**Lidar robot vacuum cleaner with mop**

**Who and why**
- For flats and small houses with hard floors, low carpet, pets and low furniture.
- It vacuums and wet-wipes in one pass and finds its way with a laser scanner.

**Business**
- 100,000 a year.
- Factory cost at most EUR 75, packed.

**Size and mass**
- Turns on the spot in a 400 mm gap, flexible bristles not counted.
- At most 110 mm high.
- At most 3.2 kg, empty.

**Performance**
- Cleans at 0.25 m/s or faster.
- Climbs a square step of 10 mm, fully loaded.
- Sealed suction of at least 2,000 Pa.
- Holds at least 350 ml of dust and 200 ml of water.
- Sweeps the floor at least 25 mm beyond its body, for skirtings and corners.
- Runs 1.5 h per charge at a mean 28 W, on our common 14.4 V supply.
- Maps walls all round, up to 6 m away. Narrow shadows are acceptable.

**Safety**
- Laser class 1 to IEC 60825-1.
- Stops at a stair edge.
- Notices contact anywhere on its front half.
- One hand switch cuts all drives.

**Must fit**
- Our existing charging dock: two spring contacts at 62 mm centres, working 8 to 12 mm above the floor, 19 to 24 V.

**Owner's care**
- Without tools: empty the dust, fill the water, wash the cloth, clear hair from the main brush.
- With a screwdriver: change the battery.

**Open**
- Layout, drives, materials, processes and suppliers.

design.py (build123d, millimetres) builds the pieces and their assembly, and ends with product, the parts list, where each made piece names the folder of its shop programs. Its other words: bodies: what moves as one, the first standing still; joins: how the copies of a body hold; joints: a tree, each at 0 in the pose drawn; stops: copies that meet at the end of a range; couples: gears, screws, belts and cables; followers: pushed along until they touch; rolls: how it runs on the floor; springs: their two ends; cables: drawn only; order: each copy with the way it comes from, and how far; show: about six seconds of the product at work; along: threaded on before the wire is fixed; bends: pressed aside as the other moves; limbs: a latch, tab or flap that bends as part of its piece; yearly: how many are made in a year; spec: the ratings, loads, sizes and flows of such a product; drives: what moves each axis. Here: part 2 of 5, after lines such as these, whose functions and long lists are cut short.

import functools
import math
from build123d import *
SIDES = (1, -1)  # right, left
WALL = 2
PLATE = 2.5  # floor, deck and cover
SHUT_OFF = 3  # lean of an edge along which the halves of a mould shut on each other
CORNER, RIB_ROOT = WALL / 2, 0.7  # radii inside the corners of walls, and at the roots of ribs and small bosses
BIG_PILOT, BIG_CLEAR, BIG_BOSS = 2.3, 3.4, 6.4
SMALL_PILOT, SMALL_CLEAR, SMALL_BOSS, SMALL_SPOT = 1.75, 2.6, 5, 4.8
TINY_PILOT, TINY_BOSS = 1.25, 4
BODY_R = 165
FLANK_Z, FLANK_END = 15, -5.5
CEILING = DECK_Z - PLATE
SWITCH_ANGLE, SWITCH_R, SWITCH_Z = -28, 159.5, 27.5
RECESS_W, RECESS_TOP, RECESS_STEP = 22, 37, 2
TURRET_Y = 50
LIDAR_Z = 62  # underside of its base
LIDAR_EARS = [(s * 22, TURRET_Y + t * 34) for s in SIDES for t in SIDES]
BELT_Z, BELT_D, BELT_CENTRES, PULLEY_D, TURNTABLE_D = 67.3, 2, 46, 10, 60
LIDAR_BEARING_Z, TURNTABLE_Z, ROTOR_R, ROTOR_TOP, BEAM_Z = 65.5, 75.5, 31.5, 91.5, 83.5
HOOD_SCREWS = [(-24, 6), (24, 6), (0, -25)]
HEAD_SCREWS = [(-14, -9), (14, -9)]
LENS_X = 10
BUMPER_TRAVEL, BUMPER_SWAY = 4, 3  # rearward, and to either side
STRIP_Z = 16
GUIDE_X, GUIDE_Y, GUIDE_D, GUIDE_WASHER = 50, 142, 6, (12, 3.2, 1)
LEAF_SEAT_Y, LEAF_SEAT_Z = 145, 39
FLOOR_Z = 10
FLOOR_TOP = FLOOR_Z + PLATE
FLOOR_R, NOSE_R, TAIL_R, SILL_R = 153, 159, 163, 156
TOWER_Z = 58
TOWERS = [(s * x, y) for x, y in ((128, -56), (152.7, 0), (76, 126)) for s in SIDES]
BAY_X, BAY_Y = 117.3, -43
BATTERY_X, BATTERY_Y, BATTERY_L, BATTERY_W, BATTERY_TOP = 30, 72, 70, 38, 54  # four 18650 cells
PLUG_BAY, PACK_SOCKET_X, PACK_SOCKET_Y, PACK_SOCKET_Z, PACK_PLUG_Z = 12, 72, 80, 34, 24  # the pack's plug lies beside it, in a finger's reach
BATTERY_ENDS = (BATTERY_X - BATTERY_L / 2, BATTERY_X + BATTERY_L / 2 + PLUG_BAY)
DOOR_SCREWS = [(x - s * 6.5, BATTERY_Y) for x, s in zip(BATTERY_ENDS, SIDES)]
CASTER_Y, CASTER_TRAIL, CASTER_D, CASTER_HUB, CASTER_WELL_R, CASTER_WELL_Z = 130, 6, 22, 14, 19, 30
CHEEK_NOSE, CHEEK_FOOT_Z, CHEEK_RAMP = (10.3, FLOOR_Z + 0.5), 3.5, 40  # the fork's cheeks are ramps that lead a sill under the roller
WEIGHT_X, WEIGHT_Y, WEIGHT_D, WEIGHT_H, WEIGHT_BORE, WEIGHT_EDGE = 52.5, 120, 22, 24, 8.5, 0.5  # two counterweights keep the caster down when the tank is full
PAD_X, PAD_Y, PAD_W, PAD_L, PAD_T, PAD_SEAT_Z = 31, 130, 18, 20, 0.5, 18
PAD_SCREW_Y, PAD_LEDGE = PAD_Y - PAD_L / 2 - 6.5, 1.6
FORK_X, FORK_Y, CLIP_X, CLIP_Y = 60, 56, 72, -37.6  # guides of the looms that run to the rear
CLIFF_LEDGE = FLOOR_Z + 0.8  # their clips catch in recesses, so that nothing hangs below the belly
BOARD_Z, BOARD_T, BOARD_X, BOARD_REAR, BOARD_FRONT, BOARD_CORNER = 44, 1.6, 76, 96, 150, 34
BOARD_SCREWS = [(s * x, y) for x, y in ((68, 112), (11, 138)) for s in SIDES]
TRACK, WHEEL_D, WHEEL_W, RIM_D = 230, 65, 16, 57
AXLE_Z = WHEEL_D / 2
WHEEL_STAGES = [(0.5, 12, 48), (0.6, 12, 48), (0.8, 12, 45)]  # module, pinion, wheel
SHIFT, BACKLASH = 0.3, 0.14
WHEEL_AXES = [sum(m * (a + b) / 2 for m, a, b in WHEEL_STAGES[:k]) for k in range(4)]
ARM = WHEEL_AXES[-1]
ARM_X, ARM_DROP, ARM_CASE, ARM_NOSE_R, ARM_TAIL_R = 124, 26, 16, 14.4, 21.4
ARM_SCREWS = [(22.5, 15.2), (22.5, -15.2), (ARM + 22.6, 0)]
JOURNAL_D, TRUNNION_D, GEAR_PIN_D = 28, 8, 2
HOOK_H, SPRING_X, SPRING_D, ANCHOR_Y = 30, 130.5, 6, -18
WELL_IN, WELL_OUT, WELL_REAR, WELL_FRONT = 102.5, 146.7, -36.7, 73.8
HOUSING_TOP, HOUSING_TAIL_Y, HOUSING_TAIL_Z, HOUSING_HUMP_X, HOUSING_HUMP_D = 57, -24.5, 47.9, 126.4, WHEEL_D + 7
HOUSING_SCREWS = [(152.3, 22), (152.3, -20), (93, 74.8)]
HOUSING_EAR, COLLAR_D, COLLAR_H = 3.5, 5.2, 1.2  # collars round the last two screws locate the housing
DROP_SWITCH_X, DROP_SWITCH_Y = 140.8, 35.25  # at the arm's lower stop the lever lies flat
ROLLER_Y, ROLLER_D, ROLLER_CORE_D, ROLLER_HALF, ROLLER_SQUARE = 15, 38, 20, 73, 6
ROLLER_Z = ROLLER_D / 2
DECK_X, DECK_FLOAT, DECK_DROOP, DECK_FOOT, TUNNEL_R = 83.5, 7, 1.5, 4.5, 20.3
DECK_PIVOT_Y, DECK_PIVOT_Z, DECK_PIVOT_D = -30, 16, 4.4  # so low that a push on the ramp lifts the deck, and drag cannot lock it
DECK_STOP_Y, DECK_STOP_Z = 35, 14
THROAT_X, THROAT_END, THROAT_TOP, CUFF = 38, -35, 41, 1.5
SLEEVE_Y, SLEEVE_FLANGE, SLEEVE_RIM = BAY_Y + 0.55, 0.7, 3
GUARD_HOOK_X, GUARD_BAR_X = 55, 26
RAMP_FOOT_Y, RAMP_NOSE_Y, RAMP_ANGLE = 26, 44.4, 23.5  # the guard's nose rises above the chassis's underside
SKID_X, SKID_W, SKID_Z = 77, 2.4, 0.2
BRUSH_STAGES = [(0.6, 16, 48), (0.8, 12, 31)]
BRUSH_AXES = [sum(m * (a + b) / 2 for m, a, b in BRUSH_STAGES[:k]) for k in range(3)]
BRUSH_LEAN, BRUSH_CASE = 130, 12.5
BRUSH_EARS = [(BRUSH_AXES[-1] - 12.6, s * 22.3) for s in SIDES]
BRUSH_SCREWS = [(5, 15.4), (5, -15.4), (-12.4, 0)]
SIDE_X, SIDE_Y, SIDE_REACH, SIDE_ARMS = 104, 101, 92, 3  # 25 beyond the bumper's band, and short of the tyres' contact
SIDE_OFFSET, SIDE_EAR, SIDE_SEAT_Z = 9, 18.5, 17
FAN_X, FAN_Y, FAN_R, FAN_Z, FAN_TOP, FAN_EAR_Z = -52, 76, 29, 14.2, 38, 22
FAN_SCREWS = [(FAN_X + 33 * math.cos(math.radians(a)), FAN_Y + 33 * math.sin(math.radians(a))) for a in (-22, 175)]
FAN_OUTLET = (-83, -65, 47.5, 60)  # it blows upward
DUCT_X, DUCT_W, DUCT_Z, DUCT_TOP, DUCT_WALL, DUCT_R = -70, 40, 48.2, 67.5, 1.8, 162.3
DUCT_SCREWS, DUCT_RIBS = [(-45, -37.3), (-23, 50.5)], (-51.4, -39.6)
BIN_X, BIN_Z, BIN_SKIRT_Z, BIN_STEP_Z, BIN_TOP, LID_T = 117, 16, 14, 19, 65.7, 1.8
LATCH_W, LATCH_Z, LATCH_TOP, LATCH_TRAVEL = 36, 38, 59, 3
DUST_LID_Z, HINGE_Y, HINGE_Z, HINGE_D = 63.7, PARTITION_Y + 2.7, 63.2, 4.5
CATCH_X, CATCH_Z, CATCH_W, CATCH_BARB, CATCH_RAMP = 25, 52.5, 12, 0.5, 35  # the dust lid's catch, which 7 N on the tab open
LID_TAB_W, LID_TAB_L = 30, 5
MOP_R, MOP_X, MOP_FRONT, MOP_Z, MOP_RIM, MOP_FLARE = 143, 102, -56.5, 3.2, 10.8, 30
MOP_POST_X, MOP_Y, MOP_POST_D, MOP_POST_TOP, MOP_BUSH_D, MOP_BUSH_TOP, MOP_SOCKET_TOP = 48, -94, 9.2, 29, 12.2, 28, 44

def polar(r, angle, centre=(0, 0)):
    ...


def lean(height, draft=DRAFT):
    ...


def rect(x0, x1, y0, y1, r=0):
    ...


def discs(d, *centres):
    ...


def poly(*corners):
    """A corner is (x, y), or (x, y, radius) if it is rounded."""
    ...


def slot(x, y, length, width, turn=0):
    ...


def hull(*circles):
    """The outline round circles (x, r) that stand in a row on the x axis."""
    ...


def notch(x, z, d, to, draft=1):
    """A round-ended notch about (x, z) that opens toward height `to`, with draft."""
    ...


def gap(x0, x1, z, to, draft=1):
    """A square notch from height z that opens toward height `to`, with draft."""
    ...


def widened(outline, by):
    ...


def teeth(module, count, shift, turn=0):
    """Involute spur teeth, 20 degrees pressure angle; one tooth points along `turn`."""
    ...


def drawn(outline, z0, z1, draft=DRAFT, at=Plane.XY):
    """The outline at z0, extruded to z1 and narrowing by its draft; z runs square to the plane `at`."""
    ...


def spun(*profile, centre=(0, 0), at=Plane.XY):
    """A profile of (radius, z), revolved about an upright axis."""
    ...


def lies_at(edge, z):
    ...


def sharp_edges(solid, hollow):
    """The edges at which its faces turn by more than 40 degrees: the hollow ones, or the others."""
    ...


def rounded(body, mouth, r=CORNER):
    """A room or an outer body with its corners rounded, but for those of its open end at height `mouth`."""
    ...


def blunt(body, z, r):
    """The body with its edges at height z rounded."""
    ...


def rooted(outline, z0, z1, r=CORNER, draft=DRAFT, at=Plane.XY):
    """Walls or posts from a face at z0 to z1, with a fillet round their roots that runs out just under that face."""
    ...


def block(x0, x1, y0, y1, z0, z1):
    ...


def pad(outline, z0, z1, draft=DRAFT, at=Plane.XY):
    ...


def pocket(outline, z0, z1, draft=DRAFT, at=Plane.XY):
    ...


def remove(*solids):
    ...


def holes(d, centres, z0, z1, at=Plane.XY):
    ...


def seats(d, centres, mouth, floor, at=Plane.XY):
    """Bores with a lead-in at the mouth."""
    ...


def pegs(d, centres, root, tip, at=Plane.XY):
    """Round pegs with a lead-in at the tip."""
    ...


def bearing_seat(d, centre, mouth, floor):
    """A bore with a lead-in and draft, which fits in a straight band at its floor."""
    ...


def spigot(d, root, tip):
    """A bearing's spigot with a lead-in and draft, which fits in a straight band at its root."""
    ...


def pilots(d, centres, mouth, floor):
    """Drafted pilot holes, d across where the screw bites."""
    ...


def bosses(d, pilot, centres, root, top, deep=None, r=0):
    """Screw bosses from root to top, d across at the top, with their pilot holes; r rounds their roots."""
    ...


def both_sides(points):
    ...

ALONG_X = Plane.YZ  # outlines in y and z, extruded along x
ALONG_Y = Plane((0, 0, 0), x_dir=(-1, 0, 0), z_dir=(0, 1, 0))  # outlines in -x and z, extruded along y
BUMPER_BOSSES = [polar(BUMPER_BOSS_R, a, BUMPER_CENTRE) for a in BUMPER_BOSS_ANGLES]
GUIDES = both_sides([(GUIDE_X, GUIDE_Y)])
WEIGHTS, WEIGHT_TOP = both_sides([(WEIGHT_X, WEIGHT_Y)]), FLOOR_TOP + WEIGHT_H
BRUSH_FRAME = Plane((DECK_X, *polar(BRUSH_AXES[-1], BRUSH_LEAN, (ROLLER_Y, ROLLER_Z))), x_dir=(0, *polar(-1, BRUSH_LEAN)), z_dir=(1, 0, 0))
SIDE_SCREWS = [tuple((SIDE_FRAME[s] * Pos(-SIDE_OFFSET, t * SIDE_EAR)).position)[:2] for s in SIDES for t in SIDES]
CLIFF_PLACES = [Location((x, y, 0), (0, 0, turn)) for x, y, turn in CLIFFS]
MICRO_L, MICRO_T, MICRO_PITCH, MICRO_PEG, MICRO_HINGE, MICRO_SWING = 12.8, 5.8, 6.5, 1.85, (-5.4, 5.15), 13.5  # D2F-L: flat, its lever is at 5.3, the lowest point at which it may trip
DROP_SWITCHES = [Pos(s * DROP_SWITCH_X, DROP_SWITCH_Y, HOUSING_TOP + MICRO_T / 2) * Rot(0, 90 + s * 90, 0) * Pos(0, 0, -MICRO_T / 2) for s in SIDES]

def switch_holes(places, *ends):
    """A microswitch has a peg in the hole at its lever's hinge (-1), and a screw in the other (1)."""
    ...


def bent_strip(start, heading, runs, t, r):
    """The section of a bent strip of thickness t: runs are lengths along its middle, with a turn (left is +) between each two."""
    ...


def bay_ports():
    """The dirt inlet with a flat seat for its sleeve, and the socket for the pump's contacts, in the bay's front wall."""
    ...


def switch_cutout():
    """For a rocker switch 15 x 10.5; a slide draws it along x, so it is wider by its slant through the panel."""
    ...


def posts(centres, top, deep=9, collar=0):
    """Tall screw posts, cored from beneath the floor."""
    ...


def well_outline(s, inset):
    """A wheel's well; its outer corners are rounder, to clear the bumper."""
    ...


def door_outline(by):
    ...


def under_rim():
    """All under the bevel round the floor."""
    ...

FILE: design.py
def make_chassis():
    with BuildPart() as chassis:
        add(spun((0, FLOOR_Z), (TAIL_R, FLOOR_Z), (TAIL_R, FLANK_Z + PLATE), (FLOOR_R, FLOOR_TOP), (0, FLOOR_TOP)))
        pocket(rect(-170, 170, FLANK_END - 1, 170) - discs(2 * NOSE_R, (0, 0)), FLOOR_Z, 20, 0)
        holes(5 + 2 * BUMPER_SWAY, [(x, y - k) for x, y in BUMPER_BOSSES for k in (0, BUMPER_TRAVEL / 2, BUMPER_TRAVEL)], FLOOR_Z, 20)
        # bay for the bin
        with BuildSketch(mode=Mode.PRIVATE) as bay:
            add(rect(-BAY_X - 2.9, BAY_X + 2.9, -170, BAY_Y + 2.9, WALL + CORNER))
            add(rect(CLIP_X - 1.2, CLIP_X + 1.2, BAY_Y, CLIP_Y + 4.6))  # rib for the looms
            fillet(bay.vertices().sort_by_distance((CLIP_X, BAY_Y))[:2], 1.5)
        add(rooted(bay.sketch, FLOOR_TOP, CEILING - 0.2) & drawn(discs(2 * TAIL_R - 0.2), FLOOR_Z, CEILING))
        remove(rounded(drawn(rect(-BAY_X - 0.6, BAY_X + 0.6, -200, BAY_Y + 0.6), CEILING, FLOOR_TOP), CEILING))
        pocket(rect(-MOP_X - 4, MOP_X + 4, -200, MOP_FRONT + 2, 4), FLOOR_Z, FLOOR_TOP, 0)
        for s in SIDES:
            rail = rooted(rect(s * 108, s * 110, -116, BAY_Y + 1), FLOOR_TOP, BIN_Z, RIB_ROOT)
            add(rail - drawn(poly((-120, BIN_Z - 3.6), (-102, BIN_Z), (-102, 20), (-120, 20)), -120, 120, 0, ALONG_X))  # its end is a ramp
        remove(bay_ports())
        pocket(rect(-BAY_X - 8, DUCT_X + DUCT_W / 2 + 1.1, BAY_Y - 1, BAY_Y + 4), CEILING, DUCT_Z)  # here the duct is the bay's wall
        pocket(gap(-CATCH_X - LID_TAB_W / 2 - 1, -CATCH_X + LID_TAB_W / 2 + 1, DUST_LID_Z - 1.5, CEILING), BAY_Y - 1, BAY_Y + 4, 0, ALONG_Y)
        # wheel wells, with the lower halves of the pivots
        for s in SIDES:
            add(rooted(well_outline(s, 0), FLOOR_TOP, AXLE_Z))
            pad(rect(s * (WELL_OUT - 1), s * (WELL_OUT + 2), -3.5, 3.5), FLOOR_Z, AXLE_Z)  # web to the tower beside it
            pocket(well_outline(s, 2.3), AXLE_Z, FLOOR_Z)
            cradles = discs(JOURNAL_D + 0.5, (ARM, AXLE_Z)) + notch(DECK_PIVOT_Y, DECK_PIVOT_Z, DECK_PIVOT_D + 0.4, 40) + gap(DECK_STOP_Y - 3, DECK_STOP_Y + 2.2, DECK_STOP_Z, 40)
            pocket(cradles, s * (WELL_IN - 1), s * (WELL_IN + 4), 0, ALONG_X)
            holes(TRUNNION_D + 0.4, [(ARM, AXLE_Z)], s * (WELL_OUT - 4), s * (WELL_OUT + 1), ALONG_X)
        # battery well and the recess for its door
        (x0, x1), y, b = BATTERY_ENDS, BATTERY_Y, BATTERY_W / 2
        plinth, under = FLOOR_Z + 2 * WALL + 0.3, BATTERY_TOP - WALL
        add(rooted(door_outline(2.3), FLOOR_TOP, plinth, draft=0))
        add(blunt(rooted(rect(x0 - 2.9, x1 + 2.9, y - b - 2.9, y + b + 2.9, 4), plinth, BATTERY_TOP), BATTERY_TOP, WALL + CORNER))
        remove(blunt(drawn(rect(x0 - 0.9, x1 + 0.9, y - b - 0.9, y + b + 0.9, 2), FLOOR_Z + WALL, under), under, CORNER))
        pocket(door_outline(0.3), FLOOR_Z, FLOOR_Z + WALL, 0)
        # ribs keep the pack out of its plug's bay
        pad(Sketch() + [rect(x1 - PLUG_BAY + 0.5, x1 - PLUG_BAY + 2.5, y + s * (b - 4), y + s * (b + 1.3)) for s in SIDES], under, 20)
        fillet([edge for edge in chassis.edges(Select.NEW) if not lies_at(edge, 20)], RIB_ROOT)
        pocket(rect(PACK_SOCKET_X - 3, PACK_SOCKET_X + 3, PACK_SOCKET_Y - 7, PACK_SOCKET_Y + 7), under, BATTERY_TOP, 0)
        bosses(SMALL_BOSS, SMALL_PILOT, DOOR_SCREWS, FLOOR_Z + WALL, 19)
        # a fork and a notched rib hold the looms clear of the lidar and the deck; the top shell closes both
        for s in SIDES:
            pad(rect(FORK_X + s * 3.8, FORK_X + s * 5.6, FORK_Y - 2.5, FORK_Y + 2.5), BATTERY_TOP, CEILING - 0.6)
        pocket(gap(CLIP_Y - 2.4, CLIP_Y + 2.4, CEILING - 6.5, CEILING), CLIP_X - 3, CLIP_X + 3, 0, ALONG_X)
        # caster well
        caster, roof = (0, CASTER_Y), CASTER_WELL_Z + PLATE
        add(blunt(rooted(discs(2 * CASTER_WELL_R + 4.6, caster), FLOOR_TOP, roof), roof, WALL))
        remove(blunt(drawn(discs(2 * CASTER_WELL_R + 0.4, caster), FLOOR_Z, CASTER_WELL_Z), CASTER_WELL_Z, CORNER))
        bosses(STEM_D + 4.5, STEM_D + 0.35, [caster], roof, 39, 39 - CASTER_WELL_Z, CORNER)
        remove(spun((0, CASTER_WELL_Z), (STEM_D / 2 + 0.7, CASTER_WELL_Z), (0, CASTER_WELL_Z + 6), centre=caster))  # leads the stem's ring in
        bosses(BIG_BOSS, BIG_PILOT, [(0, LEAF_SEAT_Y)], roof, LEAF_SEAT_Z, 8, RIB_ROOT)
        bosses(BIG_BOSS, BIG_PILOT, [p for p in BOARD_SCREWS if abs(p[0]) < CASTER_WELL_R], roof, BOARD_Z, r=RIB_ROOT)
        # ribs across the floor
        add(rooted(rect(-WELL_IN - 1, WELL_IN + 1, 45.2, 46.8), FLOOR_TOP, FLOOR_TOP + 6, RIB_ROOT))
        add(rooted(rect(-61, -25, 106, 107.6) + rect(-9, 61, 106, 107.6), FLOOR_TOP, FLOOR_TOP + 8, RIB_ROOT))
        # screw towers and posts
        add(rooted(discs(12.2, *TOWERS), FLOOR_TOP, TOWER_Z + 1.5))
        remove(blunt(drawn(discs(8.2, *TOWERS), FLOOR_Z, TOWER_Z - WALL), TOWER_Z - WALL, RIB_ROOT))
        seats(BIG_BOSS + 0.5, TOWERS, TOWER_Z + 1.5, TOWER_Z)
        holes(BIG_CLEAR, TOWERS, TOWER_Z - WALL, TOWER_Z)
        posts(both_sides(HOUSING_SCREWS[:1]), AXLE_Z)
        posts(both_sides(HOUSING_SCREWS[1:]), AXLE_Z, collar=COLLAR_H)
        posts([p for p in BOARD_SCREWS if abs(p[0]) > CASTER_WELL_R], BOARD_Z)
        posts(DUCT_SCREWS, DUCT_Z)
        posts(WEIGHTS, WEIGHT_TOP - 0.5)  # they end short, so that the washers clamp the counterweights
        bosses(SMALL_BOSS, SMALL_PILOT, FAN_SCREWS, FLOOR_TOP, FAN_EAR_Z, r=RIB_ROOT)
        bosses(SMALL_BOSS, SMALL_PILOT, SIDE_SCREWS, FLOOR_TOP, SIDE_SEAT_Z, 5.5, RIB_ROOT)
        bosses(SMALL_BOSS, SMALL_PILOT, both_sides([(PAD_X, PAD_SCREW_Y)]), FLOOR_TOP, PAD_SEAT_Z, 7, RIB_ROOT)
        add(rooted(discs(GUIDE_WASHER[0], *GUIDES), FLOOR_TOP, STRIP_Z))
        pocket(discs(GUIDE_WASHER[0] - 4, *GUIDES), FLOOR_Z, FLOOR_Z + 2.8, 0)
        pegs(GUIDE_D, GUIDES, STRIP_Z, STRIP_Z + WALL + 0.3)
        pilots(BIG_PILOT, GUIDES, STRIP_Z + WALL + 0.3, FLOOR_Z)
        # openings in the floor
        pocket(rect(-WELL_IN + 1.5, WELL_IN - 1.5, -16, 45, 3), FLOOR_Z, FLOOR_TOP + CORNER, 0)
        holes(9, both_sides([(SIDE_X, SIDE_Y)]), FLOOR_Z, FLOOR_TOP)
        for s in SIDES:  # each charging pad's tip bears on the floor's edge, in a recess that keeps it flush with the belly
            pocket(rect(s * (PAD_X - PAD_W / 2 - 0.3), s * (PAD_X + PAD_W / 2 + 0.3), PAD_Y, PAD_Y + PAD_L / 2 + 0.4), FLOOR_Z, FLOOR_Z + PAD_T, 0)
            pocket(rect(s * (PAD_X - PAD_W / 2 - 0.3), s * (PAD_X + PAD_W / 2 + 0.3), PAD_Y - PAD_L / 2 - 0.6, PAD_Y + PAD_L / 2 - PAD_LEDGE), FLOOR_Z, FLOOR_TOP + CORNER, 0)
        for place in CLIFF_PLACES:
            pocket(rect(-6, 6, -2.6, 2.6), FLOOR_Z, FLOOR_TOP, 0, Plane(place))
            pocket(rect(-6.8, 6.8, -2.6, 2.6), FLOOR_Z, CLIFF_LEDGE, 0, Plane(place))
        # recessed panel for the power switch
        radial = Plane(Rot(0, 0, SWITCH_ANGLE))
        add(drawn(rect(SWITCH_R - 1.75, 170, -RECESS_W / 2 - RECESS_STEP - 1.2, RECESS_W / 2 + 2.4), FLOOR_TOP, RECESS_TOP + 3, at=radial) & drawn(discs(2 * TAIL_R - 0.2), FLOOR_Z, 50))
        sill = FLANK_Z + PLATE + 0.3
        pocket(rect(SWITCH_R - 0.2, 180, -RECESS_W / 2 - 0.3, RECESS_W / 2 + 0.3), RECESS_TOP + 4, sill, at=radial)
        pad(rect(SWITCH_R + 1, BODY_R + 0.2, 0.3 - RECESS_W / 2, RECESS_W / 2 - 0.3), FLOOR_TOP, sill, 0, radial)
        remove(switch_cutout())
        remove(under_rim())
        pocket(rect(-BAY_X + 1, BAY_X - 1, -200, -100) - discs(2 * SILL_R), FLOOR_Z, BIN_Z, 0)
    return chassis.part


def make_battery_door():
    with BuildPart() as door:
        pad(door_outline(0), 0, WALL, 0)
        holes(SMALL_CLEAR, DOOR_SCREWS, 0, WALL)
    return door.part


def make_counterweight():
    with BuildPart() as weight:
        pad(discs(WEIGHT_D) - discs(WEIGHT_BORE), 0, WEIGHT_H, 0)
        rims = weight.edges().filter_by(GeomType.CIRCLE).group_by(SortBy.RADIUS)
        chamfer(rims[0], CORNER)  # clears the root of its post, either way up
        chamfer(rims[-1], WEIGHT_EDGE)
    return weight.part


PAD_RISE = PAD_SEAT_Z - FLOOR_Z  # its face is flush with the belly
PAD_RUNS = (PAD_L - 2 * PAD_T, -90, PAD_RISE - 3 * PAD_T, 90, 10)  # face, riser and flange, with the bends between


def make_charging_pad():
    with BuildPart() as contact:
        pad(bent_strip((PAD_L / 2, PAD_T / 2), 180, PAD_RUNS, PAD_T, PAD_T), -PAD_W / 2, PAD_W / 2, 0, ALONG_X)
        holes(SMALL_CLEAR, [(0, PAD_SCREW_Y - PAD_Y)], PAD_RISE, PAD_RISE + 1)
    return contact.part


def make_caster_fork():
    z, (nose_y, nose_z) = CASTER_D / 2, CHEEK_NOSE
    foot = (nose_y - lean(nose_z - CHEEK_FOOT_Z, 90 - CHEEK_RAMP), CHEEK_FOOT_Z)
    with BuildPart() as fork:
        pad(discs(30), 27, 24.5, 0)
        pad(discs(STEM_D + 5), 24.5, CASTER_WELL_Z, 0)
        seats(STEM_D - 0.06, [(0, 0)], 24.5, CASTER_WELL_Z)
        for s in SIDES:
            cheek = drawn(poly((-CASTER_TRAIL - 3.5, z - 4), foot, CHEEK_NOSE, (10.5, 24.5), (-10.5, 24.5)), s * 7, s * 11, 0, ALONG_X)
            add(cheek & drawn(rect(s * 7.3, s * 10.2, -12, 12), 24.5, 0))
        remove(caster_pin_hole())
    return fork.part


def caster_pin_hole():
    return drawn(discs(2.95, (-CASTER_TRAIL, CASTER_D / 2)), -11, 40, 0, ALONG_X)


def make_caster_roller():
    r = CASTER_D / 2
    with BuildPart() as roller:
        with BuildSketch(Plane.XZ):
            with BuildLine():
                ThreePointArc((r - 1.6, -6.5), (r, 0), (r - 1.6, 6.5))
                half = [(r - 3.2, 6.5), (r - 3.3, 1.1), (3.5, 1.1), (3.4, CASTER_HUB / 2), (1.6 + lean(4), CASTER_HUB / 2), (1.6, CASTER_HUB / 2 - 4)]
                Polyline((r - 1.6, 6.5), *half, *[(x, -y) for x, y in half[::-1]], (r - 1.6, -6.5))
            make_face()
        revolve(axis=Axis.Z)
    return roller.part


STEM_D, STEM_HEAD, STEM_L, STEM_GROOVE = 5, (8, 1.5), 17.5, (4, 14.7, 16.2)  # groove for an O-ring 4 x 1: the caster pulls out by hand, to be freed of hair


def stem_profile():
    r, (head, high) = STEM_D / 2, STEM_HEAD
    return [(0, -high), (head / 2 - 0.3, -high), (head / 2, 0.3 - high), (head / 2, 0), (r, 0), (r, STEM_L - 0.4), (r - 0.4, STEM_L), (0, STEM_L)]


def make_caster_stem():
    groove, low, top = STEM_GROOVE
    with BuildPart() as stem:
        add(spun(*stem_profile()))
        pocket(discs(STEM_D + 1) - discs(groove), low, top, 0)
    return stem.part


# ---------------------------------------------------------------- wheel modules
# The gear cases lie along x from the motor to the output, and z points outboard.

AXLE_BEARING, BRUSH_BEARING, LIDAR_BEARING = (5, 11, 5), (12, 21, 5), (20, 32, 7)  # 685, 6801, 6804: bore, outside, width
AXLE_BEARING_Z = (-5, 5)
WHEEL_MOTOR_SCREWS = [(0, s * 8.5) for s in SIDES]  # a 370 motor has M3 on 17 centres
BRUSH_MOTOR_SCREWS = [(0, s * 8) for s in SIDES]  # a 385 motor has M2.5 on 16 centres
PRESS, PIN_PRESS = 0.05, 0.02  # interference of bearings and of pins in moulded seats; shoulders or blind ends trap each of them
BOND, SHAFT_KNURL = 0.06, 0.02  # play of a glued seat; how far a motor shaft's knurl stands out
GEAR_PINS = [(x, 0) for x in WHEEL_AXES[1:3]]
FIRST_GEAR_Z, SECOND_GEAR_Z, OUTPUT_GEAR_Z, OUTPUT_GEAR_TOP = 2.5, 6, 10, 5.5
AXLE_END_D, AXLE_FROM, AXLE_TO, AXLE_KNURL = 4.4, -16, 15.5, 0.07


def hook_notch(s):
    """Where the spring's loop lies on the arm's peg."""
    return block(-40, -1.3, -s * (HOOK_H - 3), -s * (HOOK_H + 3), SPRING_X - ARM_X - 0.8, SPRING_X - ARM_X + 0.8)


def gear_room(outline, screws, top):
    return rounded(drawn(outline, top, WALL) - drawn(discs(SMALL_BOSS + 0.1, *screws), 0, top), top)


@functools.cache
def make_right_gear_case():
    _, seat, width = AXLE_BEARING
    inner, outer = AXLE_BEARING_Z
    with BuildPart() as case:
        pad(hull((0, ARM_NOSE_R), (ARM, ARM_TAIL_R)), 0, ARM_CASE)
        pad(discs(SMALL_BOSS + 0.2, *ARM_SCREWS), 0, ARM_CASE)
        remove(gear_room(hull((0, ARM_NOSE_R - WALL), (ARM, ARM_TAIL_R - WALL)), ARM_SCREWS, ARM_CASE))
        pilots(SMALL_PILOT, ARM_SCREWS, ARM_CASE, WALL)
        # the motor's sleeve is the arm's inner pivot
        shoulder = WELL_IN + 2.7 - ARM_X
        add(spun((12.5, 0), (ARM_NOSE_R + 0.5, 0), (ARM_NOSE_R + 0.3, shoulder), (JOURNAL_D / 2, shoulder), (JOURNAL_D / 2, shoulder - 2.9), (12.75, shoulder - 2.9)))
        pad(discs(2 * ARM_NOSE_R + 1), 0, WALL, 0)
        fillet([edge for edge in case.edges() if lies_at(edge, 0) and abs((edge @ 0.5).length - 12.5) < 0.01], CORNER)
        holes(6.6, [(0, 0)], 0, WALL)
        holes(BIG_CLEAR, WHEEL_MOTOR_SCREWS, 0, WALL)
        # two bearing seats with a shoulder between
        add(rooted(discs(seat + 4, (ARM, 0)), 0, inner))
        add(rooted(discs(seat + 4, (ARM, 0)), WALL, outer + width))
        bearing_seat(seat - PRESS, (ARM, 0), inner, inner + width)
        bearing_seat(seat - PRESS, (ARM, 0), outer + width, outer)
        pocket(discs(9.4, (ARM, 0)), outer, inner)
        pad(discs(5.5, GEAR_PINS[0]), WALL, FIRST_GEAR_Z - 0.2, 0)
        pad(discs(5.4, GEAR_PINS[1]), WALL, SECOND_GEAR_Z - 0.2)
        pad(discs(4.6, *GEAR_PINS), 0, -1.2, 0)  # closes the pins' seats
        for pin, z in zip(GEAR_PINS, (FIRST_GEAR_Z, SECOND_GEAR_Z)):
            seats(GEAR_PIN_D - PIN_PRESS, [pin], z - 0.2, 0)
        # lever for the spring, with its peg
        pad(poly((-5, -13), (5, -13), (3.5, -HOOK_H), (-3.5, -HOOK_H)) + discs(7, (0, -HOOK_H)), 0, 3, 0)
        pad(discs(4.4, (0, -HOOK_H)), 3, 13.7)
        remove(hook_notch(1))
    return case.part


def make_left_gear_case():
    with BuildPart() as case:
        add(make_right_gear_case())
        mirror(about=Plane.XZ, mode=Mode.REPLACE)
    return case.part


def make_gear_cover():
    with BuildPart() as cover:
        pad(hull((0, ARM_NOSE_R - 0.2), (ARM, ARM_TAIL_R - 0.2)) + discs(SMALL_BOSS, *ARM_SCREWS), 0, WALL, 0)
        pad(discs(11), WALL, 4.1, 0)
        pegs(TRUNNION_D, [(0, 0)], 4.1, 7)  # the arm's outer pivot
        pocket(discs(4.2), 0, 5.2)
        pad(discs(5.4, GEAR_PINS[0]), 0, -5.5)
        pad(discs(5.4, *GEAR_PINS), WALL, WALL + 1.2, 0)
        for pin, z in zip(GEAR_PINS, (-5.5, 0)):
            seats(GEAR_PIN_D - PIN_PRESS, [pin], z, WALL + 0.2)
        holes(SMALL_CLEAR, ARM_SCREWS, 0, WALL)
    return cover.part


def pinion(stage, shaft, width):
    module, count, _ = stage
    with BuildPart() as gear:
        pad(teeth(module, count, SHIFT), 0, width, 0)
        seats(shaft - 0.06, [(0, 0)], 0, width)
    return gear.part


def make_wheel_pinion():
    return pinion(WHEEL_STAGES[0], 2, 3.6)


def make_brush_pinion():
    return pinion(BRUSH_STAGES[0], 2.3, 4)


def cluster(stage, following, width, length):
    """The wheel of one stage with the pinion of the next."""
    module, _, count = stage
    with BuildPart() as gear:
        pad(teeth(module, count, -SHIFT, 180 / count), 0, width, 0)
        pocket(discs(module * (count - 9)) - discs(6.4), 0, width - 2, 0)
        pad(teeth(following[0], following[1], SHIFT), width, length, 0)
        holes(GEAR_PIN_D + 0.15, [(0, 0)], 0, length)
    return gear.part


def make_first_gear():
    return cluster(*WHEEL_STAGES[:2], 3, 7.8)


def make_second_gear():
    return cluster(*WHEEL_STAGES[1:], 4, 9.8)


def make_output_gear():
    module, _, count = WHEEL_STAGES[2]
    with BuildPart() as gear:
        pad(teeth(module, count, -SHIFT), 0.5, OUTPUT_GEAR_TOP, 0)
        pocket(discs(module * (count - 8)) - discs(10), OUTPUT_GEAR_TOP, 2.8, 0)
        pad(discs(6.4), 0, 0.5, 0)  # bears on the inner ring
        seats(AXLE_END_D - AXLE_KNURL, [(0, 0)], 0, OUTPUT_GEAR_TOP)
    return gear.part


def axle_profile(r=AXLE_BEARING[0] / 2):
    end, low, high, step = AXLE_END_D / 2, AXLE_BEARING_Z[0], OUTPUT_GEAR_Z, 0.6
    return [(0, AXLE_FROM), (end - 0.4, AXLE_FROM), (end, AXLE_FROM + 0.4), (end, low), (r, low + step), (r, high - step), (end, high), (end, AXLE_TO - 0.4), (end - 0.4, AXLE_TO), (0, AXLE_TO)]


def make_axle():
    """The knurls at its ends are drawn as plain rounds"""
    with BuildPart() as axle:
        add(spun(*axle_profile()))
    return axle.part


def make_wheel():
    half, r, hub, ribs = WHEEL_W / 2, RIM_D / 2, ARM_X - TRACK / 2 + AXLE_BEARING_Z[0], 1.5
    with BuildPart() as wheel:
        add(spun((0, -half), (r, -half), (r - lean(WHEEL_W), half), (r - 1.9, half), (r - 2, ribs), (4.75, ribs), (4.7, hub - 0.6), (3.2, hub - 0.6), (3.2, hub), (0, hub)))
        spokes = Sketch() + [rect(-r, r, -0.7, 0.7).rotate(Axis.Z, 60 * k) for k in range(3)]
        remove(rounded(drawn(discs(RIM_D - 4.4) - discs(10) - spokes, ribs, PLATE - half), ribs))
        seats(AXLE_END_D - AXLE_KNURL, [(0, 0)], hub, hub - 8)
        pocket(discs(AXLE_END_D + 0.4), -half, hub - 8, 1)
    return wheel.part


def make_tyre():
    half, r, lugs, deep = WHEEL_W / 2, RIM_D / 2, 24, 1.6
    with BuildPart() as tyre:
        add(spun((r, -half), (WHEEL_D / 2 - lean(half, 1), -half), (WHEEL_D / 2, 0), (WHEEL_D / 2 - lean(half, 1), half), (r - lean(WHEEL_W), half)))
        groove = rect(WHEEL_D / 2 - deep - 0.2, WHEEL_D / 2 + 2, -1.8, 1.8)
        remove(*[drawn(groove, s * half, 0, 1, Plane(Rot(0, 0, (k + 0.25 + s / 4) * 360 / lugs))) for k in range(lugs) for s in SIDES])
    return tyre.part


SPRING_Z = AXLE_Z + HOOK_H
SPRING_FITTED = ARM - 2.2 - ANCHOR_Y - 2.2


def anchor_notch(s):
    return block(s * (SPRING_X - 3), s * (SPRING_X + 3), -80, ANCHOR_Y - 1.3, SPRING_Z - 0.8, SPRING_Z + 0.8)


def arm_bearings(s):
    """The half-round notches that bear the wheel arm's journal and its trunnion."""
    return Part([drawn(discs(d, (ARM, AXLE_Z)), s * (x - 4), s * (x + 4), 0, ALONG_X).solid() for d, x in ((JOURNAL_D + 0.5, WELL_IN), (TRUNNION_D + 0.4, WELL_OUT))])


@functools.cache
def make_right_wheel_housing():
    with BuildPart() as housing:
        for wall, mode in ((0, Mode.ADD), (WALL, Mode.SUBTRACT)):
            well, r, eaves = drawn(well_outline(1, 0.2 + wall), AXLE_Z, 70), WALL + CORNER - wall, HOUSING_TAIL_Z - 4
            barrel = drawn(discs(HOUSING_HUMP_D - 2 * wall, (0, AXLE_Z)), 90, 130, 0, ALONG_X) & drawn(rect(80, HOUSING_HUMP_X - wall, -60, 60), eaves, 70)
            roof = drawn(rect(0, 200, HOUSING_TAIL_Y + wall, 100), AXLE_Z, HOUSING_TOP - wall)
            tail = block(0, 200, -50, 0, 0, HOUSING_TAIL_Z - wall)  # the exhaust crosses it
            add(blunt(well & tail, HOUSING_TAIL_Z - wall, r) + rounded(well & roof, AXLE_Z, r) + rounded(well & barrel, eaves, r), mode=mode)
        remove(arm_bearings(1))
        half = DECK_PIVOT_D / 2 + 0.2
        pad(rect(WELL_IN + 0.2, WELL_IN + 0.2 + WALL, DECK_PIVOT_Y - half, DECK_PIVOT_Y + half), AXLE_Z, DECK_PIVOT_Z + half)  # holds the deck's trunnion down in its slot
        for x, y in HOUSING_SCREWS:
            ear = rect(x + 3.8, WELL_OUT - 1.5, y - 3.8, y + 3.8, 1) if x > WELL_OUT else rect(x - 3.8, WELL_IN + 8, WELL_FRONT - 2, y + 3.8, 1)
            pad(ear, AXLE_Z, AXLE_Z + HOUSING_EAR)
        holes(BIG_CLEAR, HOUSING_SCREWS, AXLE_Z + COLLAR_H, AXLE_Z + HOUSING_EAR)
        free, rear, front = HOUSING_SCREWS
        toward = math.degrees(math.atan2(front[1] - rear[1], front[0] - rear[0]))
        pocket(discs(BIG_CLEAR, free) + slot(*rear, COLLAR_D + 0.5, COLLAR_D + 0.1, toward) + discs(COLLAR_D + 0.1, front), AXLE_Z, AXLE_Z + COLLAR_H + 0.2, 0)
        pad(rect(ARM_X + 5, ARM_X + 15, -1, 1), HOUSING_TOP - WALL, AXLE_Z + ARM_TAIL_R - 0.05, 0)  # the arm's upper stop
        stop = ARM - (HOUSING_TOP - AXLE_Z) * math.tan(math.radians(ARM_DROP)) - 3.8 / math.cos(math.radians(ARM_DROP))
        pocket(rect(ARM_X - 0.8, ARM_X + 14.4, stop, ARM + 5), HOUSING_TOP - WALL, HOUSING_TOP, 0)  # the lever's slot ends at the lower stop
        pad(discs(4.5, (SPRING_X, ANCHOR_Y)), HOUSING_TOP, SPRING_Z + 3)
        pad(rect(SPRING_X - 1, SPRING_X + 1, ANCHOR_Y - 5, ANCHOR_Y + 8), HOUSING_TOP - 1, HOUSING_TOP + 2.2, 0)  # braces the spring's post
        remove(anchor_notch(1))
        pad(rect(DROP_SWITCH_X, DROP_SWITCH_X + 4.8, DROP_SWITCH_Y - 2.5, DROP_SWITCH_Y + 2.5), HOUSING_TOP - 1.8, HOUSING_TOP)  # the switch's seat on the rounded eaves
        pegs(MICRO_PEG, switch_holes(DROP_SWITCHES[:1], -1), HOUSING_TOP, HOUSING_TOP + 3)
        pad(discs(TINY_BOSS, *switch_holes(DROP_SWITCHES[:1], 1)), HOUSING_TOP - WALL, HOUSING_TOP - 4.8, 0)
        pilots(TINY_PILOT, switch_holes(DROP_SWITCHES[:1], 1), HOUSING_TOP, HOUSING_TOP - 4.8)
    return housing.part


def make_left_wheel_housing():
    with BuildPart() as housing:
        add(make_right_wheel_housing())
        mirror(about=Plane.YZ, mode=Mode.REPLACE)
    return housing.part


def coil(d, wire, length):
    with BuildPart() as spring:
        pad(discs(d) - discs(d - 2 * wire), 0, length, 0)
    return spring.part


SPRING_WIRE, LATCH_SPRING, MOP_SPRING = 0.7, (6, 0.5, LATCH_Z - BIN_Z - WALL), (6, 0.4, MOP_SOCKET_TOP - MOP_POST_TOP)


def make_wheel_spring():
    return coil(SPRING_D, SPRING_WIRE, SPRING_FITTED)


def make_latch_spring():
    return coil(*LATCH_SPRING)


def make_mop_spring():
    return coil(*MOP_SPRING)


# ---------------------------------------------------------------- brush deck

DECK_LUGS = [tuple(BRUSH_FRAME.from_local_coords(p))[1:] for p in BRUSH_EARS]
IDLE_BEARING_X = -86.5
TUNNEL_OUT = TUNNEL_R + WALL
GUARD_Z, GUARD_LOOP_Z = DECK_FOOT - WALL, ROLLER_Z - WALL


def tunnel_room():
    return rounded(drawn(notch(ROLLER_Y, ROLLER_Z, 2 * TUNNEL_R, 0), -90, 90, 0, ALONG_X) & drawn(rect(WALL - DECK_X + 0.1, DECK_X - WALL - 0.1, -50, 80), 0, 50), 0)


def throat_room():
    return drawn(rect(WALL - THROAT_X - 0.1, THROAT_X - WALL + 0.1, ROLLER_Z + WALL - 0.1, THROAT_TOP - WALL + 0.1, 1), THROAT_END - 10, ROLLER_Y - 6, at=ALONG_Y)


def deck_lug_holes():
    return drawn(discs(SMALL_PILOT, *DECK_LUGS), DECK_X - 5, 130, 0, ALONG_X)


def drive_notch():
    return drawn(notch(ROLLER_Y, ROLLER_Z, BRUSH_BEARING[1] + 4.4, 0), DECK_X - 6, DECK_X + 4, 0, ALONG_X)


def pivot_bar(s, end):
    """Out to x = end; its sides lean, as the parting steps down along them to the trunnion's axis."""
    return drawn(rect(s * (DECK_X - 8), s * end, DECK_PIVOT_Y - 2.5, DECK_PIVOT_Y + 2.5), ROLLER_Z, DECK_PIVOT_Z - 2.5, SHUT_OFF)


def under_guard(rise):
    """All below the guard's underside and its ramp, raised by `rise`."""
    z, run = GUARD_Z + rise, 30
    return drawn(poly((-30, 0), (RAMP_FOOT_Y + run, 0), (RAMP_FOOT_Y + run, z + lean(run, RAMP_ANGLE)), (RAMP_FOOT_Y, z), (-30, z)), -100, 100, 0, ALONG_X)


def make_brush_deck():
    front, rear = ROLLER_Y + TUNNEL_OUT, ROLLER_Y - TUNNEL_OUT
    reach = DECK_STOP_Y - DECK_PIVOT_Y
    finger = DECK_STOP_Z + lean(reach + 1.15, DECK_DROOP), DECK_PIVOT_Z + (AXLE_Z - DECK_PIVOT_Z) / math.cos(math.radians(DECK_FLOAT)) - lean(reach + 1.15, DECK_FLOAT)
    low, high = DECK_PIVOT_Z - 2.5, ROLLER_Z + 7

    def waisted(outline, low, high, waist=ROLLER_Z):  # drafted both ways
        return drawn(outline, waist, low) + drawn(outline, waist, high)

    with BuildPart() as deck:
        pad(rect(-DECK_X, DECK_X, rear, front), ROLLER_Z, DECK_FOOT)
        add(drawn(discs(2 * TUNNEL_OUT, (ROLLER_Y, ROLLER_Z)), -90, 90, 0, ALONG_X) & drawn(rect(-DECK_X, DECK_X, -20, 50), ROLLER_Z, 50))
        pad(rect(-THROAT_X, THROAT_X, THROAT_END, ROLLER_Y - 2), ROLLER_Z, THROAT_TOP)
        # hood of the idle bearing
        add(drawn(discs(AXLE_BEARING[1] + 4, (ROLLER_Y, ROLLER_Z)), -95, -82, 0, ALONG_X) & drawn(rect(IDLE_BEARING_X - 2.8, -70, -20, 50), ROLLER_Z, 40))
        pad(rect(IDLE_BEARING_X - 2.8, -82, ROLLER_Y - AXLE_BEARING[1] / 2 - 2, ROLLER_Y + AXLE_BEARING[1] / 2 + 2), ROLLER_Z, DECK_FOOT)
        fillet([edge for edge in sharp_edges(deck.solid(), True) if not lies_at(edge, ROLLER_Z)], CORNER)
        y, z = rear + 0.03, ROLLER_Z + 0.03  # a fillet under the throat, which runs out just inside both faces
        pad(poly((y, z, CORNER), (y, z - 1.5), (y + 1, z + 1), (y - 1.5, z)), 1 - THROAT_X, THROAT_X - 1, 0, ALONG_X)
        for s in SIDES:
            add(waisted(rect(s * (DECK_X - 2.6), s * DECK_X, DECK_PIVOT_Y - 1, rear + 5), low, high))  # arm to the pivot
            add(waisted(rect(s * (THROAT_X - 1.5), s * (DECK_X - 1), DECK_PIVOT_Y - 1.2, DECK_PIVOT_Y + 1.2), low, high))  # brace to the throat
            add(pivot_bar(s, WELL_IN + 1) & waisted(rect(0, s * (WELL_IN - 0.3), -50, 0), low, high, DECK_PIVOT_Z))
            pad(rect(s * (DECK_X - 2), s * (WELL_IN - 6), DECK_PIVOT_Y - 1.2, DECK_PIVOT_Y + 1.2), ROLLER_Z, high)
            pad(discs(DECK_PIVOT_D, (DECK_PIVOT_Y, DECK_PIVOT_Z)), s * (WELL_IN - 1), s * (WELL_IN + 2.5), 0, ALONG_X)
            add(waisted(rect(s * (DECK_X - 2), s * (WELL_IN + 2.3), DECK_STOP_Y - 1.2, DECK_STOP_Y + 1.2), *finger))  # finger between the stops
            for t, y in ((1, front), (-1, rear)):  # loops for the guard's hooks
                pad(rect(s * (GUARD_HOOK_X - 7), s * (GUARD_HOOK_X + 7), y - t, y + t * 5.2), GUARD_LOOP_Z, ROLLER_Z, 0)
                pocket(rect(s * (GUARD_HOOK_X - 4.5), s * (GUARD_HOOK_X + 4.5), y, y + t * 3), GUARD_LOOP_Z, ROLLER_Z, 0)
        # lugs for the gear case
        (y0, z0), (y1, z1) = sorted(DECK_LUGS)
        pad(rect(DECK_X - 5.8, DECK_X, y0 - 2.6, rear + 1), ROLLER_Z, z0 - 2.6)
        pad(rect(DECK_X - 5.8, DECK_X + 0.05, y1 - 2.6, y1 + 2.6), z1 - 8, z1 + 2.6)
        remove(tunnel_room(), throat_room(), deck_lug_holes(), under_guard(WALL))
        idle = drawn(notch(ROLLER_Y, ROLLER_Z, AXLE_BEARING[1] + 0.1, 0), -95, -75, 0, ALONG_X) & drawn(rect(IDLE_BEARING_X - 0.7, -60, -20, 50), 0, 30)
        remove(rounded(idle, 0, RIB_ROOT), drive_notch())
    return deck.part


GUARD_FRONT, GUARD_REAR = (ROLLER_Y + t * (TUNNEL_OUT + 2.75) for t in SIDES)  # the faces of its hooks


def guard_hook_room(s):
    """Two hooks, and the room under their barbs; the sides lean, as the mould shuts on them."""
    return drawn(rect(s * (GUARD_HOOK_X - 4.8), s * (GUARD_HOOK_X + 4.8), GUARD_REAR - 2, GUARD_FRONT + 2), GUARD_Z, 30, SHUT_OFF)

def make_brush_guard():
    front, rear = GUARD_FRONT, GUARD_REAR
    with BuildPart() as guard:
        add((under_guard(WALL) - under_guard(0)) & drawn(rect(IDLE_BEARING_X - 2.8, DECK_X - 0.3, rear, RAMP_NOSE_Y, 2), 0, 20, 0))
        pocket(poly((rear - 1, GUARD_Z), (rear + 2.4, GUARD_Z), (rear - 1, GUARD_Z + 1.7)), -100, 100, 0, ALONG_X)  # for backing over a sill
        stops = (-ROLLER_HALF - 2, -GUARD_BAR_X, GUARD_BAR_X, ROLLER_HALF + 2)
        for a, b in zip(stops, stops[1:]):
            pocket(rect(a + 1.2, b - 1.2, ROLLER_Y - 14, ROLLER_Y + 15, 2), 0, 10, 0)
        pocket(rect(-LIP_SIZE[0] / 2 - 0.2, LIP_SIZE[0] / 2 + 0.2, -LIP_SIZE[1], 0.2), 0, -3, 0, Plane(LIP_FRAME))
        skid = poly((ROLLER_Y - 11, GUARD_Z), (ROLLER_Y - 4, SKID_Z), (RAMP_FOOT_Y - lean(GUARD_Z - SKID_Z, 90 - RAMP_ANGLE), SKID_Z), (RAMP_FOOT_Y, GUARD_Z))
        for s in SIDES:
            pad(skid, s * SKID_X, s * (SKID_X + SKID_W), 0, ALONG_X)  # the deck rides on these
            remove(guard_hook_room(s) & block(-100, 100, front, RAMP_NOSE_Y, 0, 20))  # lets the mould reach the barb
            for t, y, root, thick in ((1, front, GUARD_Z + lean(front - RAMP_FOOT_Y, RAMP_ANGLE) + 1, 1.4), (-1, rear, DECK_FOOT, 1.8)):
                barb = ((0.15, -0.05), (0.85, 0.45), (0.85, 1), (-0.35, 3.4), (0.3 - thick, 3.4))  # its back is ramped: about 20 N at the rear edge pull the guard off
                hook = poly(*[(y + t * u, z) for u, z in ((-thick, root), (0, root), *[(u, ROLLER_Z + h) for u, h in barb])])
                add(drawn(hook, -100, 100, 0, ALONG_X) & guard_hook_room(s))
        # saddle under the idle bearing
        pad(rect(IDLE_BEARING_X + 0.8, IDLE_BEARING_X + 3.8, ROLLER_Y - 5.2, ROLLER_Y + 5.2), DECK_FOOT, ROLLER_Z - 3)
        holes(AXLE_BEARING[1] + 0.1, [(ROLLER_Y, ROLLER_Z)], IDLE_BEARING_X, IDLE_BEARING_X + 5, ALONG_X)
    return guard.part


LIP_SIZE = (146, 11, 0.8)  # a thin flap that trails behind the roller and bears no load
LIP_FRAME = Pos(0, ROLLER_Y - 14, GUARD_Z + 1.1) * Rot(14, 0, 0)


def make_guard_lip():
    with BuildPart() as lip:
        pad(rect(-LIP_SIZE[0] / 2, LIP_SIZE[0] / 2, -LIP_SIZE[1], 0, 1), 0, LIP_SIZE[2], 0)
    return lip.part


BRUSH_HULL = list(zip(BRUSH_AXES, (14.4, 17.6, 15.6)))
BRUSH_OUT = (BRUSH_AXES[-1], 0)


def make_brush_gear_case():
    _, seat, width = BRUSH_BEARING
    with BuildPart() as case:
        pad(hull(*BRUSH_HULL), 0, BRUSH_CASE)
        pad(discs(SMALL_BOSS + 0.2, *BRUSH_SCREWS), 0, BRUSH_CASE)
        remove(gear_room(hull(*[(x, r - WALL) for x, r in BRUSH_HULL]), BRUSH_SCREWS, BRUSH_CASE))
        pilots(SMALL_PILOT, BRUSH_SCREWS, BRUSH_CASE, WALL)
        for x, y in BRUSH_EARS:
            pad(slot(x, y - math.copysign(1.7, y), 9.4, 6, 90), 0, WALL, 0)
        holes(SMALL_CLEAR, BRUSH_EARS, 0, WALL)
        holes(10.1, [(0, 0)], 0, WALL)
        holes(2.8, BRUSH_MOTOR_SCREWS, 0, WALL)
        pad(discs(seat + 4, BRUSH_OUT), 0, -width - 1.2)
        bearing_seat(seat - PRESS, BRUSH_OUT, WALL, -width)
        pocket(discs(17.5, BRUSH_OUT), -width, -width - 2)
        seats(GEAR_PIN_D - PIN_PRESS, [(BRUSH_AXES[1], 0)], WALL, 0)
    return case.part


def make_brush_gear_cover():
    with BuildPart() as cover:
        pad(hull(*[(x, r - 0.15) for x, r in BRUSH_HULL]) + discs(SMALL_BOSS, *BRUSH_SCREWS), 0, WALL, 0)
        pad(discs(5.4, (BRUSH_AXES[1], 0)) + discs(7.4, BRUSH_OUT), WALL, WALL + 1.5, 0)
        seats(GEAR_PIN_D - PIN_PRESS, [(BRUSH_AXES[1], 0)], 0, WALL + 0.2)
        seats(4, [BRUSH_OUT], 0, WALL + 0.2)
        holes(SMALL_CLEAR, BRUSH_SCREWS, 0, WALL)
    return cover.part


def make_roller_gear():
    (module, _, count), (bore, _, width) = BRUSH_STAGES[1], BRUSH_BEARING
    with BuildPart() as gear:
        pad(teeth(module, count, -SHIFT), 2.5, 7.5, 0)
        pocket(discs(module * (count - 8)) - discs(bore), 7.5, 5, 0)
        pad(discs(bore + 2.5), 2.5, 0, 1)
        spigot(bore + PRESS, 0, -width)
        pegs(3.8, [(0, 0)], 7.5, BRUSH_CASE + WALL)
        pocket(rect(*[s * (ROLLER_SQUARE / 2 + 0.16) for s in SIDES * 2]), -width, 5)
    return gear.part


BLADE_T, BLADE_ROOT, CORE_BORE = 2, 6.5, 8


def roller_section():
    with BuildSketch() as section:
        Circle(ROLLER_CORE_D / 2)
        Rectangle(CORE_BORE, CORE_BORE, mode=Mode.SUBTRACT)
        with PolarLocations(BLADE_ROOT + 5, 4):
            Rectangle(10, BLADE_T + 0.1, mode=Mode.SUBTRACT)
    return section.sketch


def make_roller_core():
    with BuildPart() as core:
        extrude(roller_section(), ROLLER_HALF, both=True)
    return core.part


BLADE_H, BLADE_NOTCH = ROLLER_D / 2 - BLADE_ROOT, (6, 5.5)


def make_roller_blade():
    with BuildPart() as blade:
        with BuildSketch():
            Rectangle(2 * ROLLER_HALF, BLADE_H, align=(Align.CENTER, Align.MIN))
            with Locations((-GUARD_BAR_X, BLADE_H), (GUARD_BAR_X, BLADE_H)):
                Rectangle(BLADE_NOTCH[0], 2 * BLADE_NOTCH[1], mode=Mode.SUBTRACT)
        extrude(amount=BLADE_T)
    return blade.part


def roller_cap_base():
    """Flange and square plug; z = 0 is the core's end."""
    pad(discs(24), 0, WALL, 0)
    pegs(FELT[1] + 0.3, [(0, 0)], WALL, WALL + FELT[2] + 0.4)
    pad(rect(*[s * (CORE_BORE - BOND) / 2 for s in SIDES * 2]), 0, -10)


def make_drive_cap():
    """The square's end is tapered, so that the roller tilts out with the guard off."""
    shoulder, straight = DECK_X - BRUSH_BEARING[2] - ROLLER_HALF - 0.7, 4
    square = lambda across: rect(*[s * across / 2 for s in SIDES * 2])
    with BuildPart() as cap:
        roller_cap_base()
        pad(discs(9), WALL, shoulder, 0)
        pad(square(ROLLER_SQUARE), shoulder, shoulder + straight)
        pad(square(ROLLER_SQUARE - 2 * lean(straight)), shoulder + straight, shoulder + straight + 2, 14)
        pocket(discs(3.6), -10, 6)
    return cap.part


def make_idle_cap():
    seat = -IDLE_BEARING_X - ROLLER_HALF
    with BuildPart() as cap:
        roller_cap_base()
        pad(discs(6.6), WALL, seat - AXLE_BEARING[2])
        pegs(AXLE_BEARING[0] - BOND, [(0, 0)], WALL, seat)
        pocket(discs(2.6), -10, 11.5)
    return cap.part


FELT = (20, 10, 2)


def make_felt_washer():
    with BuildPart() as washer:
        pad(discs(FELT[0]) - discs(FELT[1]), 0, FELT[2], 0)
    return washer.part


def make_inlet_sleeve():
    """Silicone; z runs forward from the bay's wall, which lies between its flange and its bead. The floating throat slides in its cuff."""
    w, h, throat = THROAT_X, (THROAT_TOP - ROLLER_Z) / 2, THROAT_END - SLEEVE_Y
    round_throat = lambda by, r: rect(-w - by, w + by, -h - by, h + by, r)
    with BuildPart() as sleeve:
        pad(round_throat(CUFF + SLEEVE_RIM, 5), -SLEEVE_FLANGE, 0, 0)
        pad(round_throat(CUFF + 0.15, 2.15), 0, 2.35, 0)
        pad(round_throat(CUFF + 0.5, 2.5), 2.35, 3.35, 0)
        pad(round_throat(CUFF, 2), 3.35, throat + 2.4)
        pocket(round_throat(0.05, 0), throat + 2.4, throat - 3.4)
        pocket(round_throat(-WALL, 1), throat, -SLEEVE_FLANGE)
    return sleeve.part


# ---------------------------------------------------------------- side brush

SIDE_HUB_Z, SIDE_SCREW_Z, SIDE_HUB_TOP, SIDE_SOCKET_R, SIDE_SQUARE = 3.6, 4.4, 9.4, 15, 5
TUFT_W, TUFT_H, TUFT_Z = 4, 2.4, 7


def make_side_brush_hub():
    with BuildPart() as hub:
        pad(discs(20), SIDE_HUB_TOP, SIDE_HUB_Z, 5)
        for k in range(SIDE_ARMS):
            arm = Plane(Rot(0, 0, k * 360 / SIDE_ARMS))
            pad(rect(5, SIDE_SOCKET_R + 6, -TUFT_W / 2 - 1.4, TUFT_W / 2 + 1.4), SIDE_HUB_TOP, TUFT_Z - TUFT_H / 2, at=arm)
            pocket(rect(SIDE_SOCKET_R - 4, 30, -TUFT_W / 2 - 0.03, TUFT_W / 2 + 0.03), 0, TUFT_Z + TUFT_H / 2, 0, arm)
        pocket(discs(16) - discs(8), SIDE_HUB_Z, SIDE_HUB_TOP - 2.8, 0)
        pocket(rect(*[s * (SIDE_SQUARE / 2 + 0.08) for s in SIDES * 2]), SIDE_HUB_TOP, SIDE_HUB_TOP - 3, 0)
        holes(SMALL_CLEAR, [(0, 0)], 0, SIDE_HUB_TOP)
        holes(SMALL_SPOT, [(0, 0)], 0, SIDE_SCREW_Z)
    return hub.part


def make_side_brush_tuft():
    """A bundle of nylon bristles, bent by the floor, as one solid"""
    with BuildPart() as tuft:
        rows = ((SIDE_SOCKET_R + 6, TUFT_Z, TUFT_W, TUFT_H), (34, 4.4, 4.8, 2.4), (48, 1.4, 6, 2.2), (SIDE_REACH, 1.3, 9, 2))
        loft([Plane.YZ.offset(x) * rect(-w / 2, w / 2, z - h / 2, z + h / 2, 0.9) for x, z, w, h in rows], ruled=True)
        add(block(SIDE_SOCKET_R - 4, SIDE_SOCKET_R + 6, -TUFT_W / 2, TUFT_W / 2, TUFT_Z - TUFT_H / 2, TUFT_Z + TUFT_H / 2))
    return tuft.part


# ---------------------------------------------------------------- lidar

LIDAR_MOTOR = (0, -BELT_CENTRES)
LIDAR_MOTOR_SCREWS = [(s * 8.5, -BELT_CENTRES) for s in SIDES]  # M2 on 17 centres
INDEX_R, INDEX_TEETH, COIL_D, BEARING_PADS = 22.8, 15, 15.6, 6
PULLEY_Z, PULLEY_H, PULLEY_RIM, PULLEY_BORE = BELT_Z - 2, 4, 11, 2


def make_lidar_base():
    bore, _, width = LIDAR_BEARING
    top = LIDAR_Z + WALL
    ears = [(x, y - TURRET_Y) for x, y in LIDAR_EARS]
    with BuildPart() as base:
        with BuildSketch(Plane.XY.offset(LIDAR_Z)):
            Circle(33)
            with Locations((0, -BELT_CENTRES / 2)):
                SlotCenterToCenter(BELT_CENTRES, 27, rotation=90)
            for x, y in ears[:2]:
                SlotCenterToCenter(2 * math.hypot(x, y), 9, rotation=math.degrees(math.atan2(y, x)))
        extrude(amount=WALL)
        pad(discs(bore + 3), top, LIDAR_BEARING_Z, 3)
        spigot(bore - BOND, LIDAR_BEARING_Z, LIDAR_BEARING_Z + width)
        pocket(discs(COIL_D + 0.25), LIDAR_BEARING_Z + width, top + 2)
        pocket(discs(12), LIDAR_Z, top + 2)
        holes(6.1, [LIDAR_MOTOR], LIDAR_Z, top)
        holes(2.2, LIDAR_MOTOR_SCREWS, LIDAR_Z, top)
        holes(SMALL_CLEAR, ears, LIDAR_Z, top)
        pocket(rect(-1.5, 1.5, INDEX_R - 3, INDEX_R + 3), LIDAR_Z, top, 0)  # leads of the light gate
    return base.part


def belt_groove():
    return Solid.make_torus(TURNTABLE_D / 2, BELT_D / 2 + 0.02, Plane.XY.offset(BELT_Z))


def make_lidar_turntable():
    _, seat, width = LIDAR_BEARING
    under, low, rim = TURNTABLE_Z - WALL, BELT_Z - 2.3, TURNTABLE_D / 2
    with BuildPart() as table:
        add(spun((0, under), (rim - 2.5, under, CORNER), (rim - 2.3, low), (rim - 0.05, low), (rim + 0.15, under, CORNER), (ROTOR_R, under), (ROTOR_R, TURNTABLE_Z), (0, TURNTABLE_Z)))
        remove(belt_groove())
        add(rooted(discs(seat + 4.2), under, LIDAR_BEARING_Z))
        bearing_seat(seat + BOND, (0, 0), LIDAR_BEARING_Z, LIDAR_BEARING_Z + width)
        shoulder = LIDAR_BEARING_Z + width
        remove(blunt(drawn(discs(seat + BOND), shoulder, under, 0), under, RIB_ROOT))
        for k in range(BEARING_PADS):  # the outer ring lies on these
            pad(rect(seat / 2 - 1.5, seat / 2 + 1, -1, 1), under, shoulder, 0, Plane(Rot(0, 0, (k + 0.5) * 360 / BEARING_PADS)))
        for k in range(INDEX_TEETH):  # the light gate counts these; the short one marks the heading
            half = 2.4 if k else 1.2
            add(rooted(rect(INDEX_R - 0.65, INDEX_R + 0.65, -half, half), under, under - 3, RIB_ROOT, 0, Plane(Rot(0, 0, k * 360 / INDEX_TEETH))))
        holes(6, [(0, 0)], under, TURNTABLE_Z)
        bosses(SMALL_BOSS, SMALL_PILOT, HOOD_SCREWS, TURNTABLE_Z, ROTOR_TOP - 1.6, r=RIB_ROOT)
        bosses(SMALL_BOSS, SMALL_PILOT, HEAD_SCREWS, TURNTABLE_Z, TURNTABLE_Z + 5.5, r=RIB_ROOT)
    return table.part


def lens_notches():
    return Part([drawn(notch(s * LENS_X, BEAM_Z, 8.4, TURNTABLE_Z, SHUT_OFF), 20, 40, 0, ALONG_Y).solid() for s in SIDES])


def make_lidar_hood():
    with BuildPart() as hood:
        pad(discs(2 * ROTOR_R), TURNTABLE_Z, ROTOR_TOP)
        fillet(hood.edges().group_by(Axis.Z)[-1].filter_by(GeomType.CIRCLE), 1.5)
        remove(rounded(drawn(discs(2 * ROTOR_R - 3.2), TURNTABLE_Z, ROTOR_TOP - 1.6), TURNTABLE_Z, 0.8))
        remove(lens_notches())
        holes(SMALL_CLEAR, HOOD_SCREWS, ROTOR_TOP - 2, ROTOR_TOP)
    return hood.part


def make_lidar_pulley():
    with BuildPart() as pulley:
        pad(discs(PULLEY_RIM), 0, PULLEY_H, 0)
        with Locations((0, 0, PULLEY_H / 2)):
            Torus(PULLEY_D / 2, BELT_D / 2, mode=Mode.SUBTRACT)
        pocket(discs(PULLEY_RIM + 2) - discs(PULLEY_D), (PULLEY_H - BELT_D) / 2, (PULLEY_H + BELT_D) / 2, 0)
        seats(PULLEY_BORE, [(0, 0)], 0, PULLEY_H)
    return pulley.part


# ---------------------------------------------------------------- duct and board cover

DUCT_END_R, SNOUT_Z = 17, FAN_TOP + 2
DUCT_MOUTH = BAY_Y + 0.25
MUFFLER_R, MUFFLER_W, MUFFLER_T, MUFFLER_ANGLE = 150, 10, 9, 194
RIDGE_H, RIDGE_W, TRAP_H, TRAP_W = 0.6, 0.8, 0.2, 1.2  # energy director of an ultrasonic weld, in a trap that its melt just fills


def suction_way():
    """From the bin's outlet to the fan's eye."""
    left, right, r = DUCT_X - DUCT_W / 2 + DUCT_WALL, DUCT_X + DUCT_W / 2 - DUCT_WALL, DUCT_END_R - DUCT_WALL
    fan, waist = (FAN_X, FAN_Y), FAN_OUTLET[1] + 3
    with BuildSketch() as outline:
        with BuildLine():
            a, b = polar(r, -9, fan), polar(r, 200, fan)
            Polyline(b, (waist, FAN_OUTLET[3] + 1), (waist, 44), (left + 9, 14), (left + 9, -19), (left, -37), (left, -60), (right, -60), (right, -25), a)
            ThreePointArc(a, (FAN_X, FAN_Y + r), b)
        make_face()
    return outline.sketch


def exhaust_way():
    """From the fan's outlet along the suction way, over the left wheel's tail and out to the louvres."""
    x0, x1, _, y1 = FAN_OUTLET
    rear, side, tail = DUCT_MOUTH + DUCT_WALL, DUCT_WALL + 1.5 - WELL_IN, HOUSING_TAIL_Y - DUCT_WALL - 0.5
    way = poly((x1 + 5, y1), (x0, y1), (x0, 45.5), (side, 17.5), (side, tail + 6), (-119, tail + 6), (-126, tail), (-148, tail), (-172, -5),
               (-156, -74), (-137, rear - 5), (-127, rear - 5), (-122, rear), (x1 + 5, rear))
    return way - widened(suction_way(), DUCT_WALL)


def duct_bounds(inset=0):
    return discs(2 * (DUCT_R - inset)) - rect(-BAY_X, 0, -100, DUCT_MOUTH + inset)


def duct_outline():
    return (widened(suction_way(), DUCT_WALL) + widened(exhaust_way(), DUCT_WALL)) & duct_bounds()
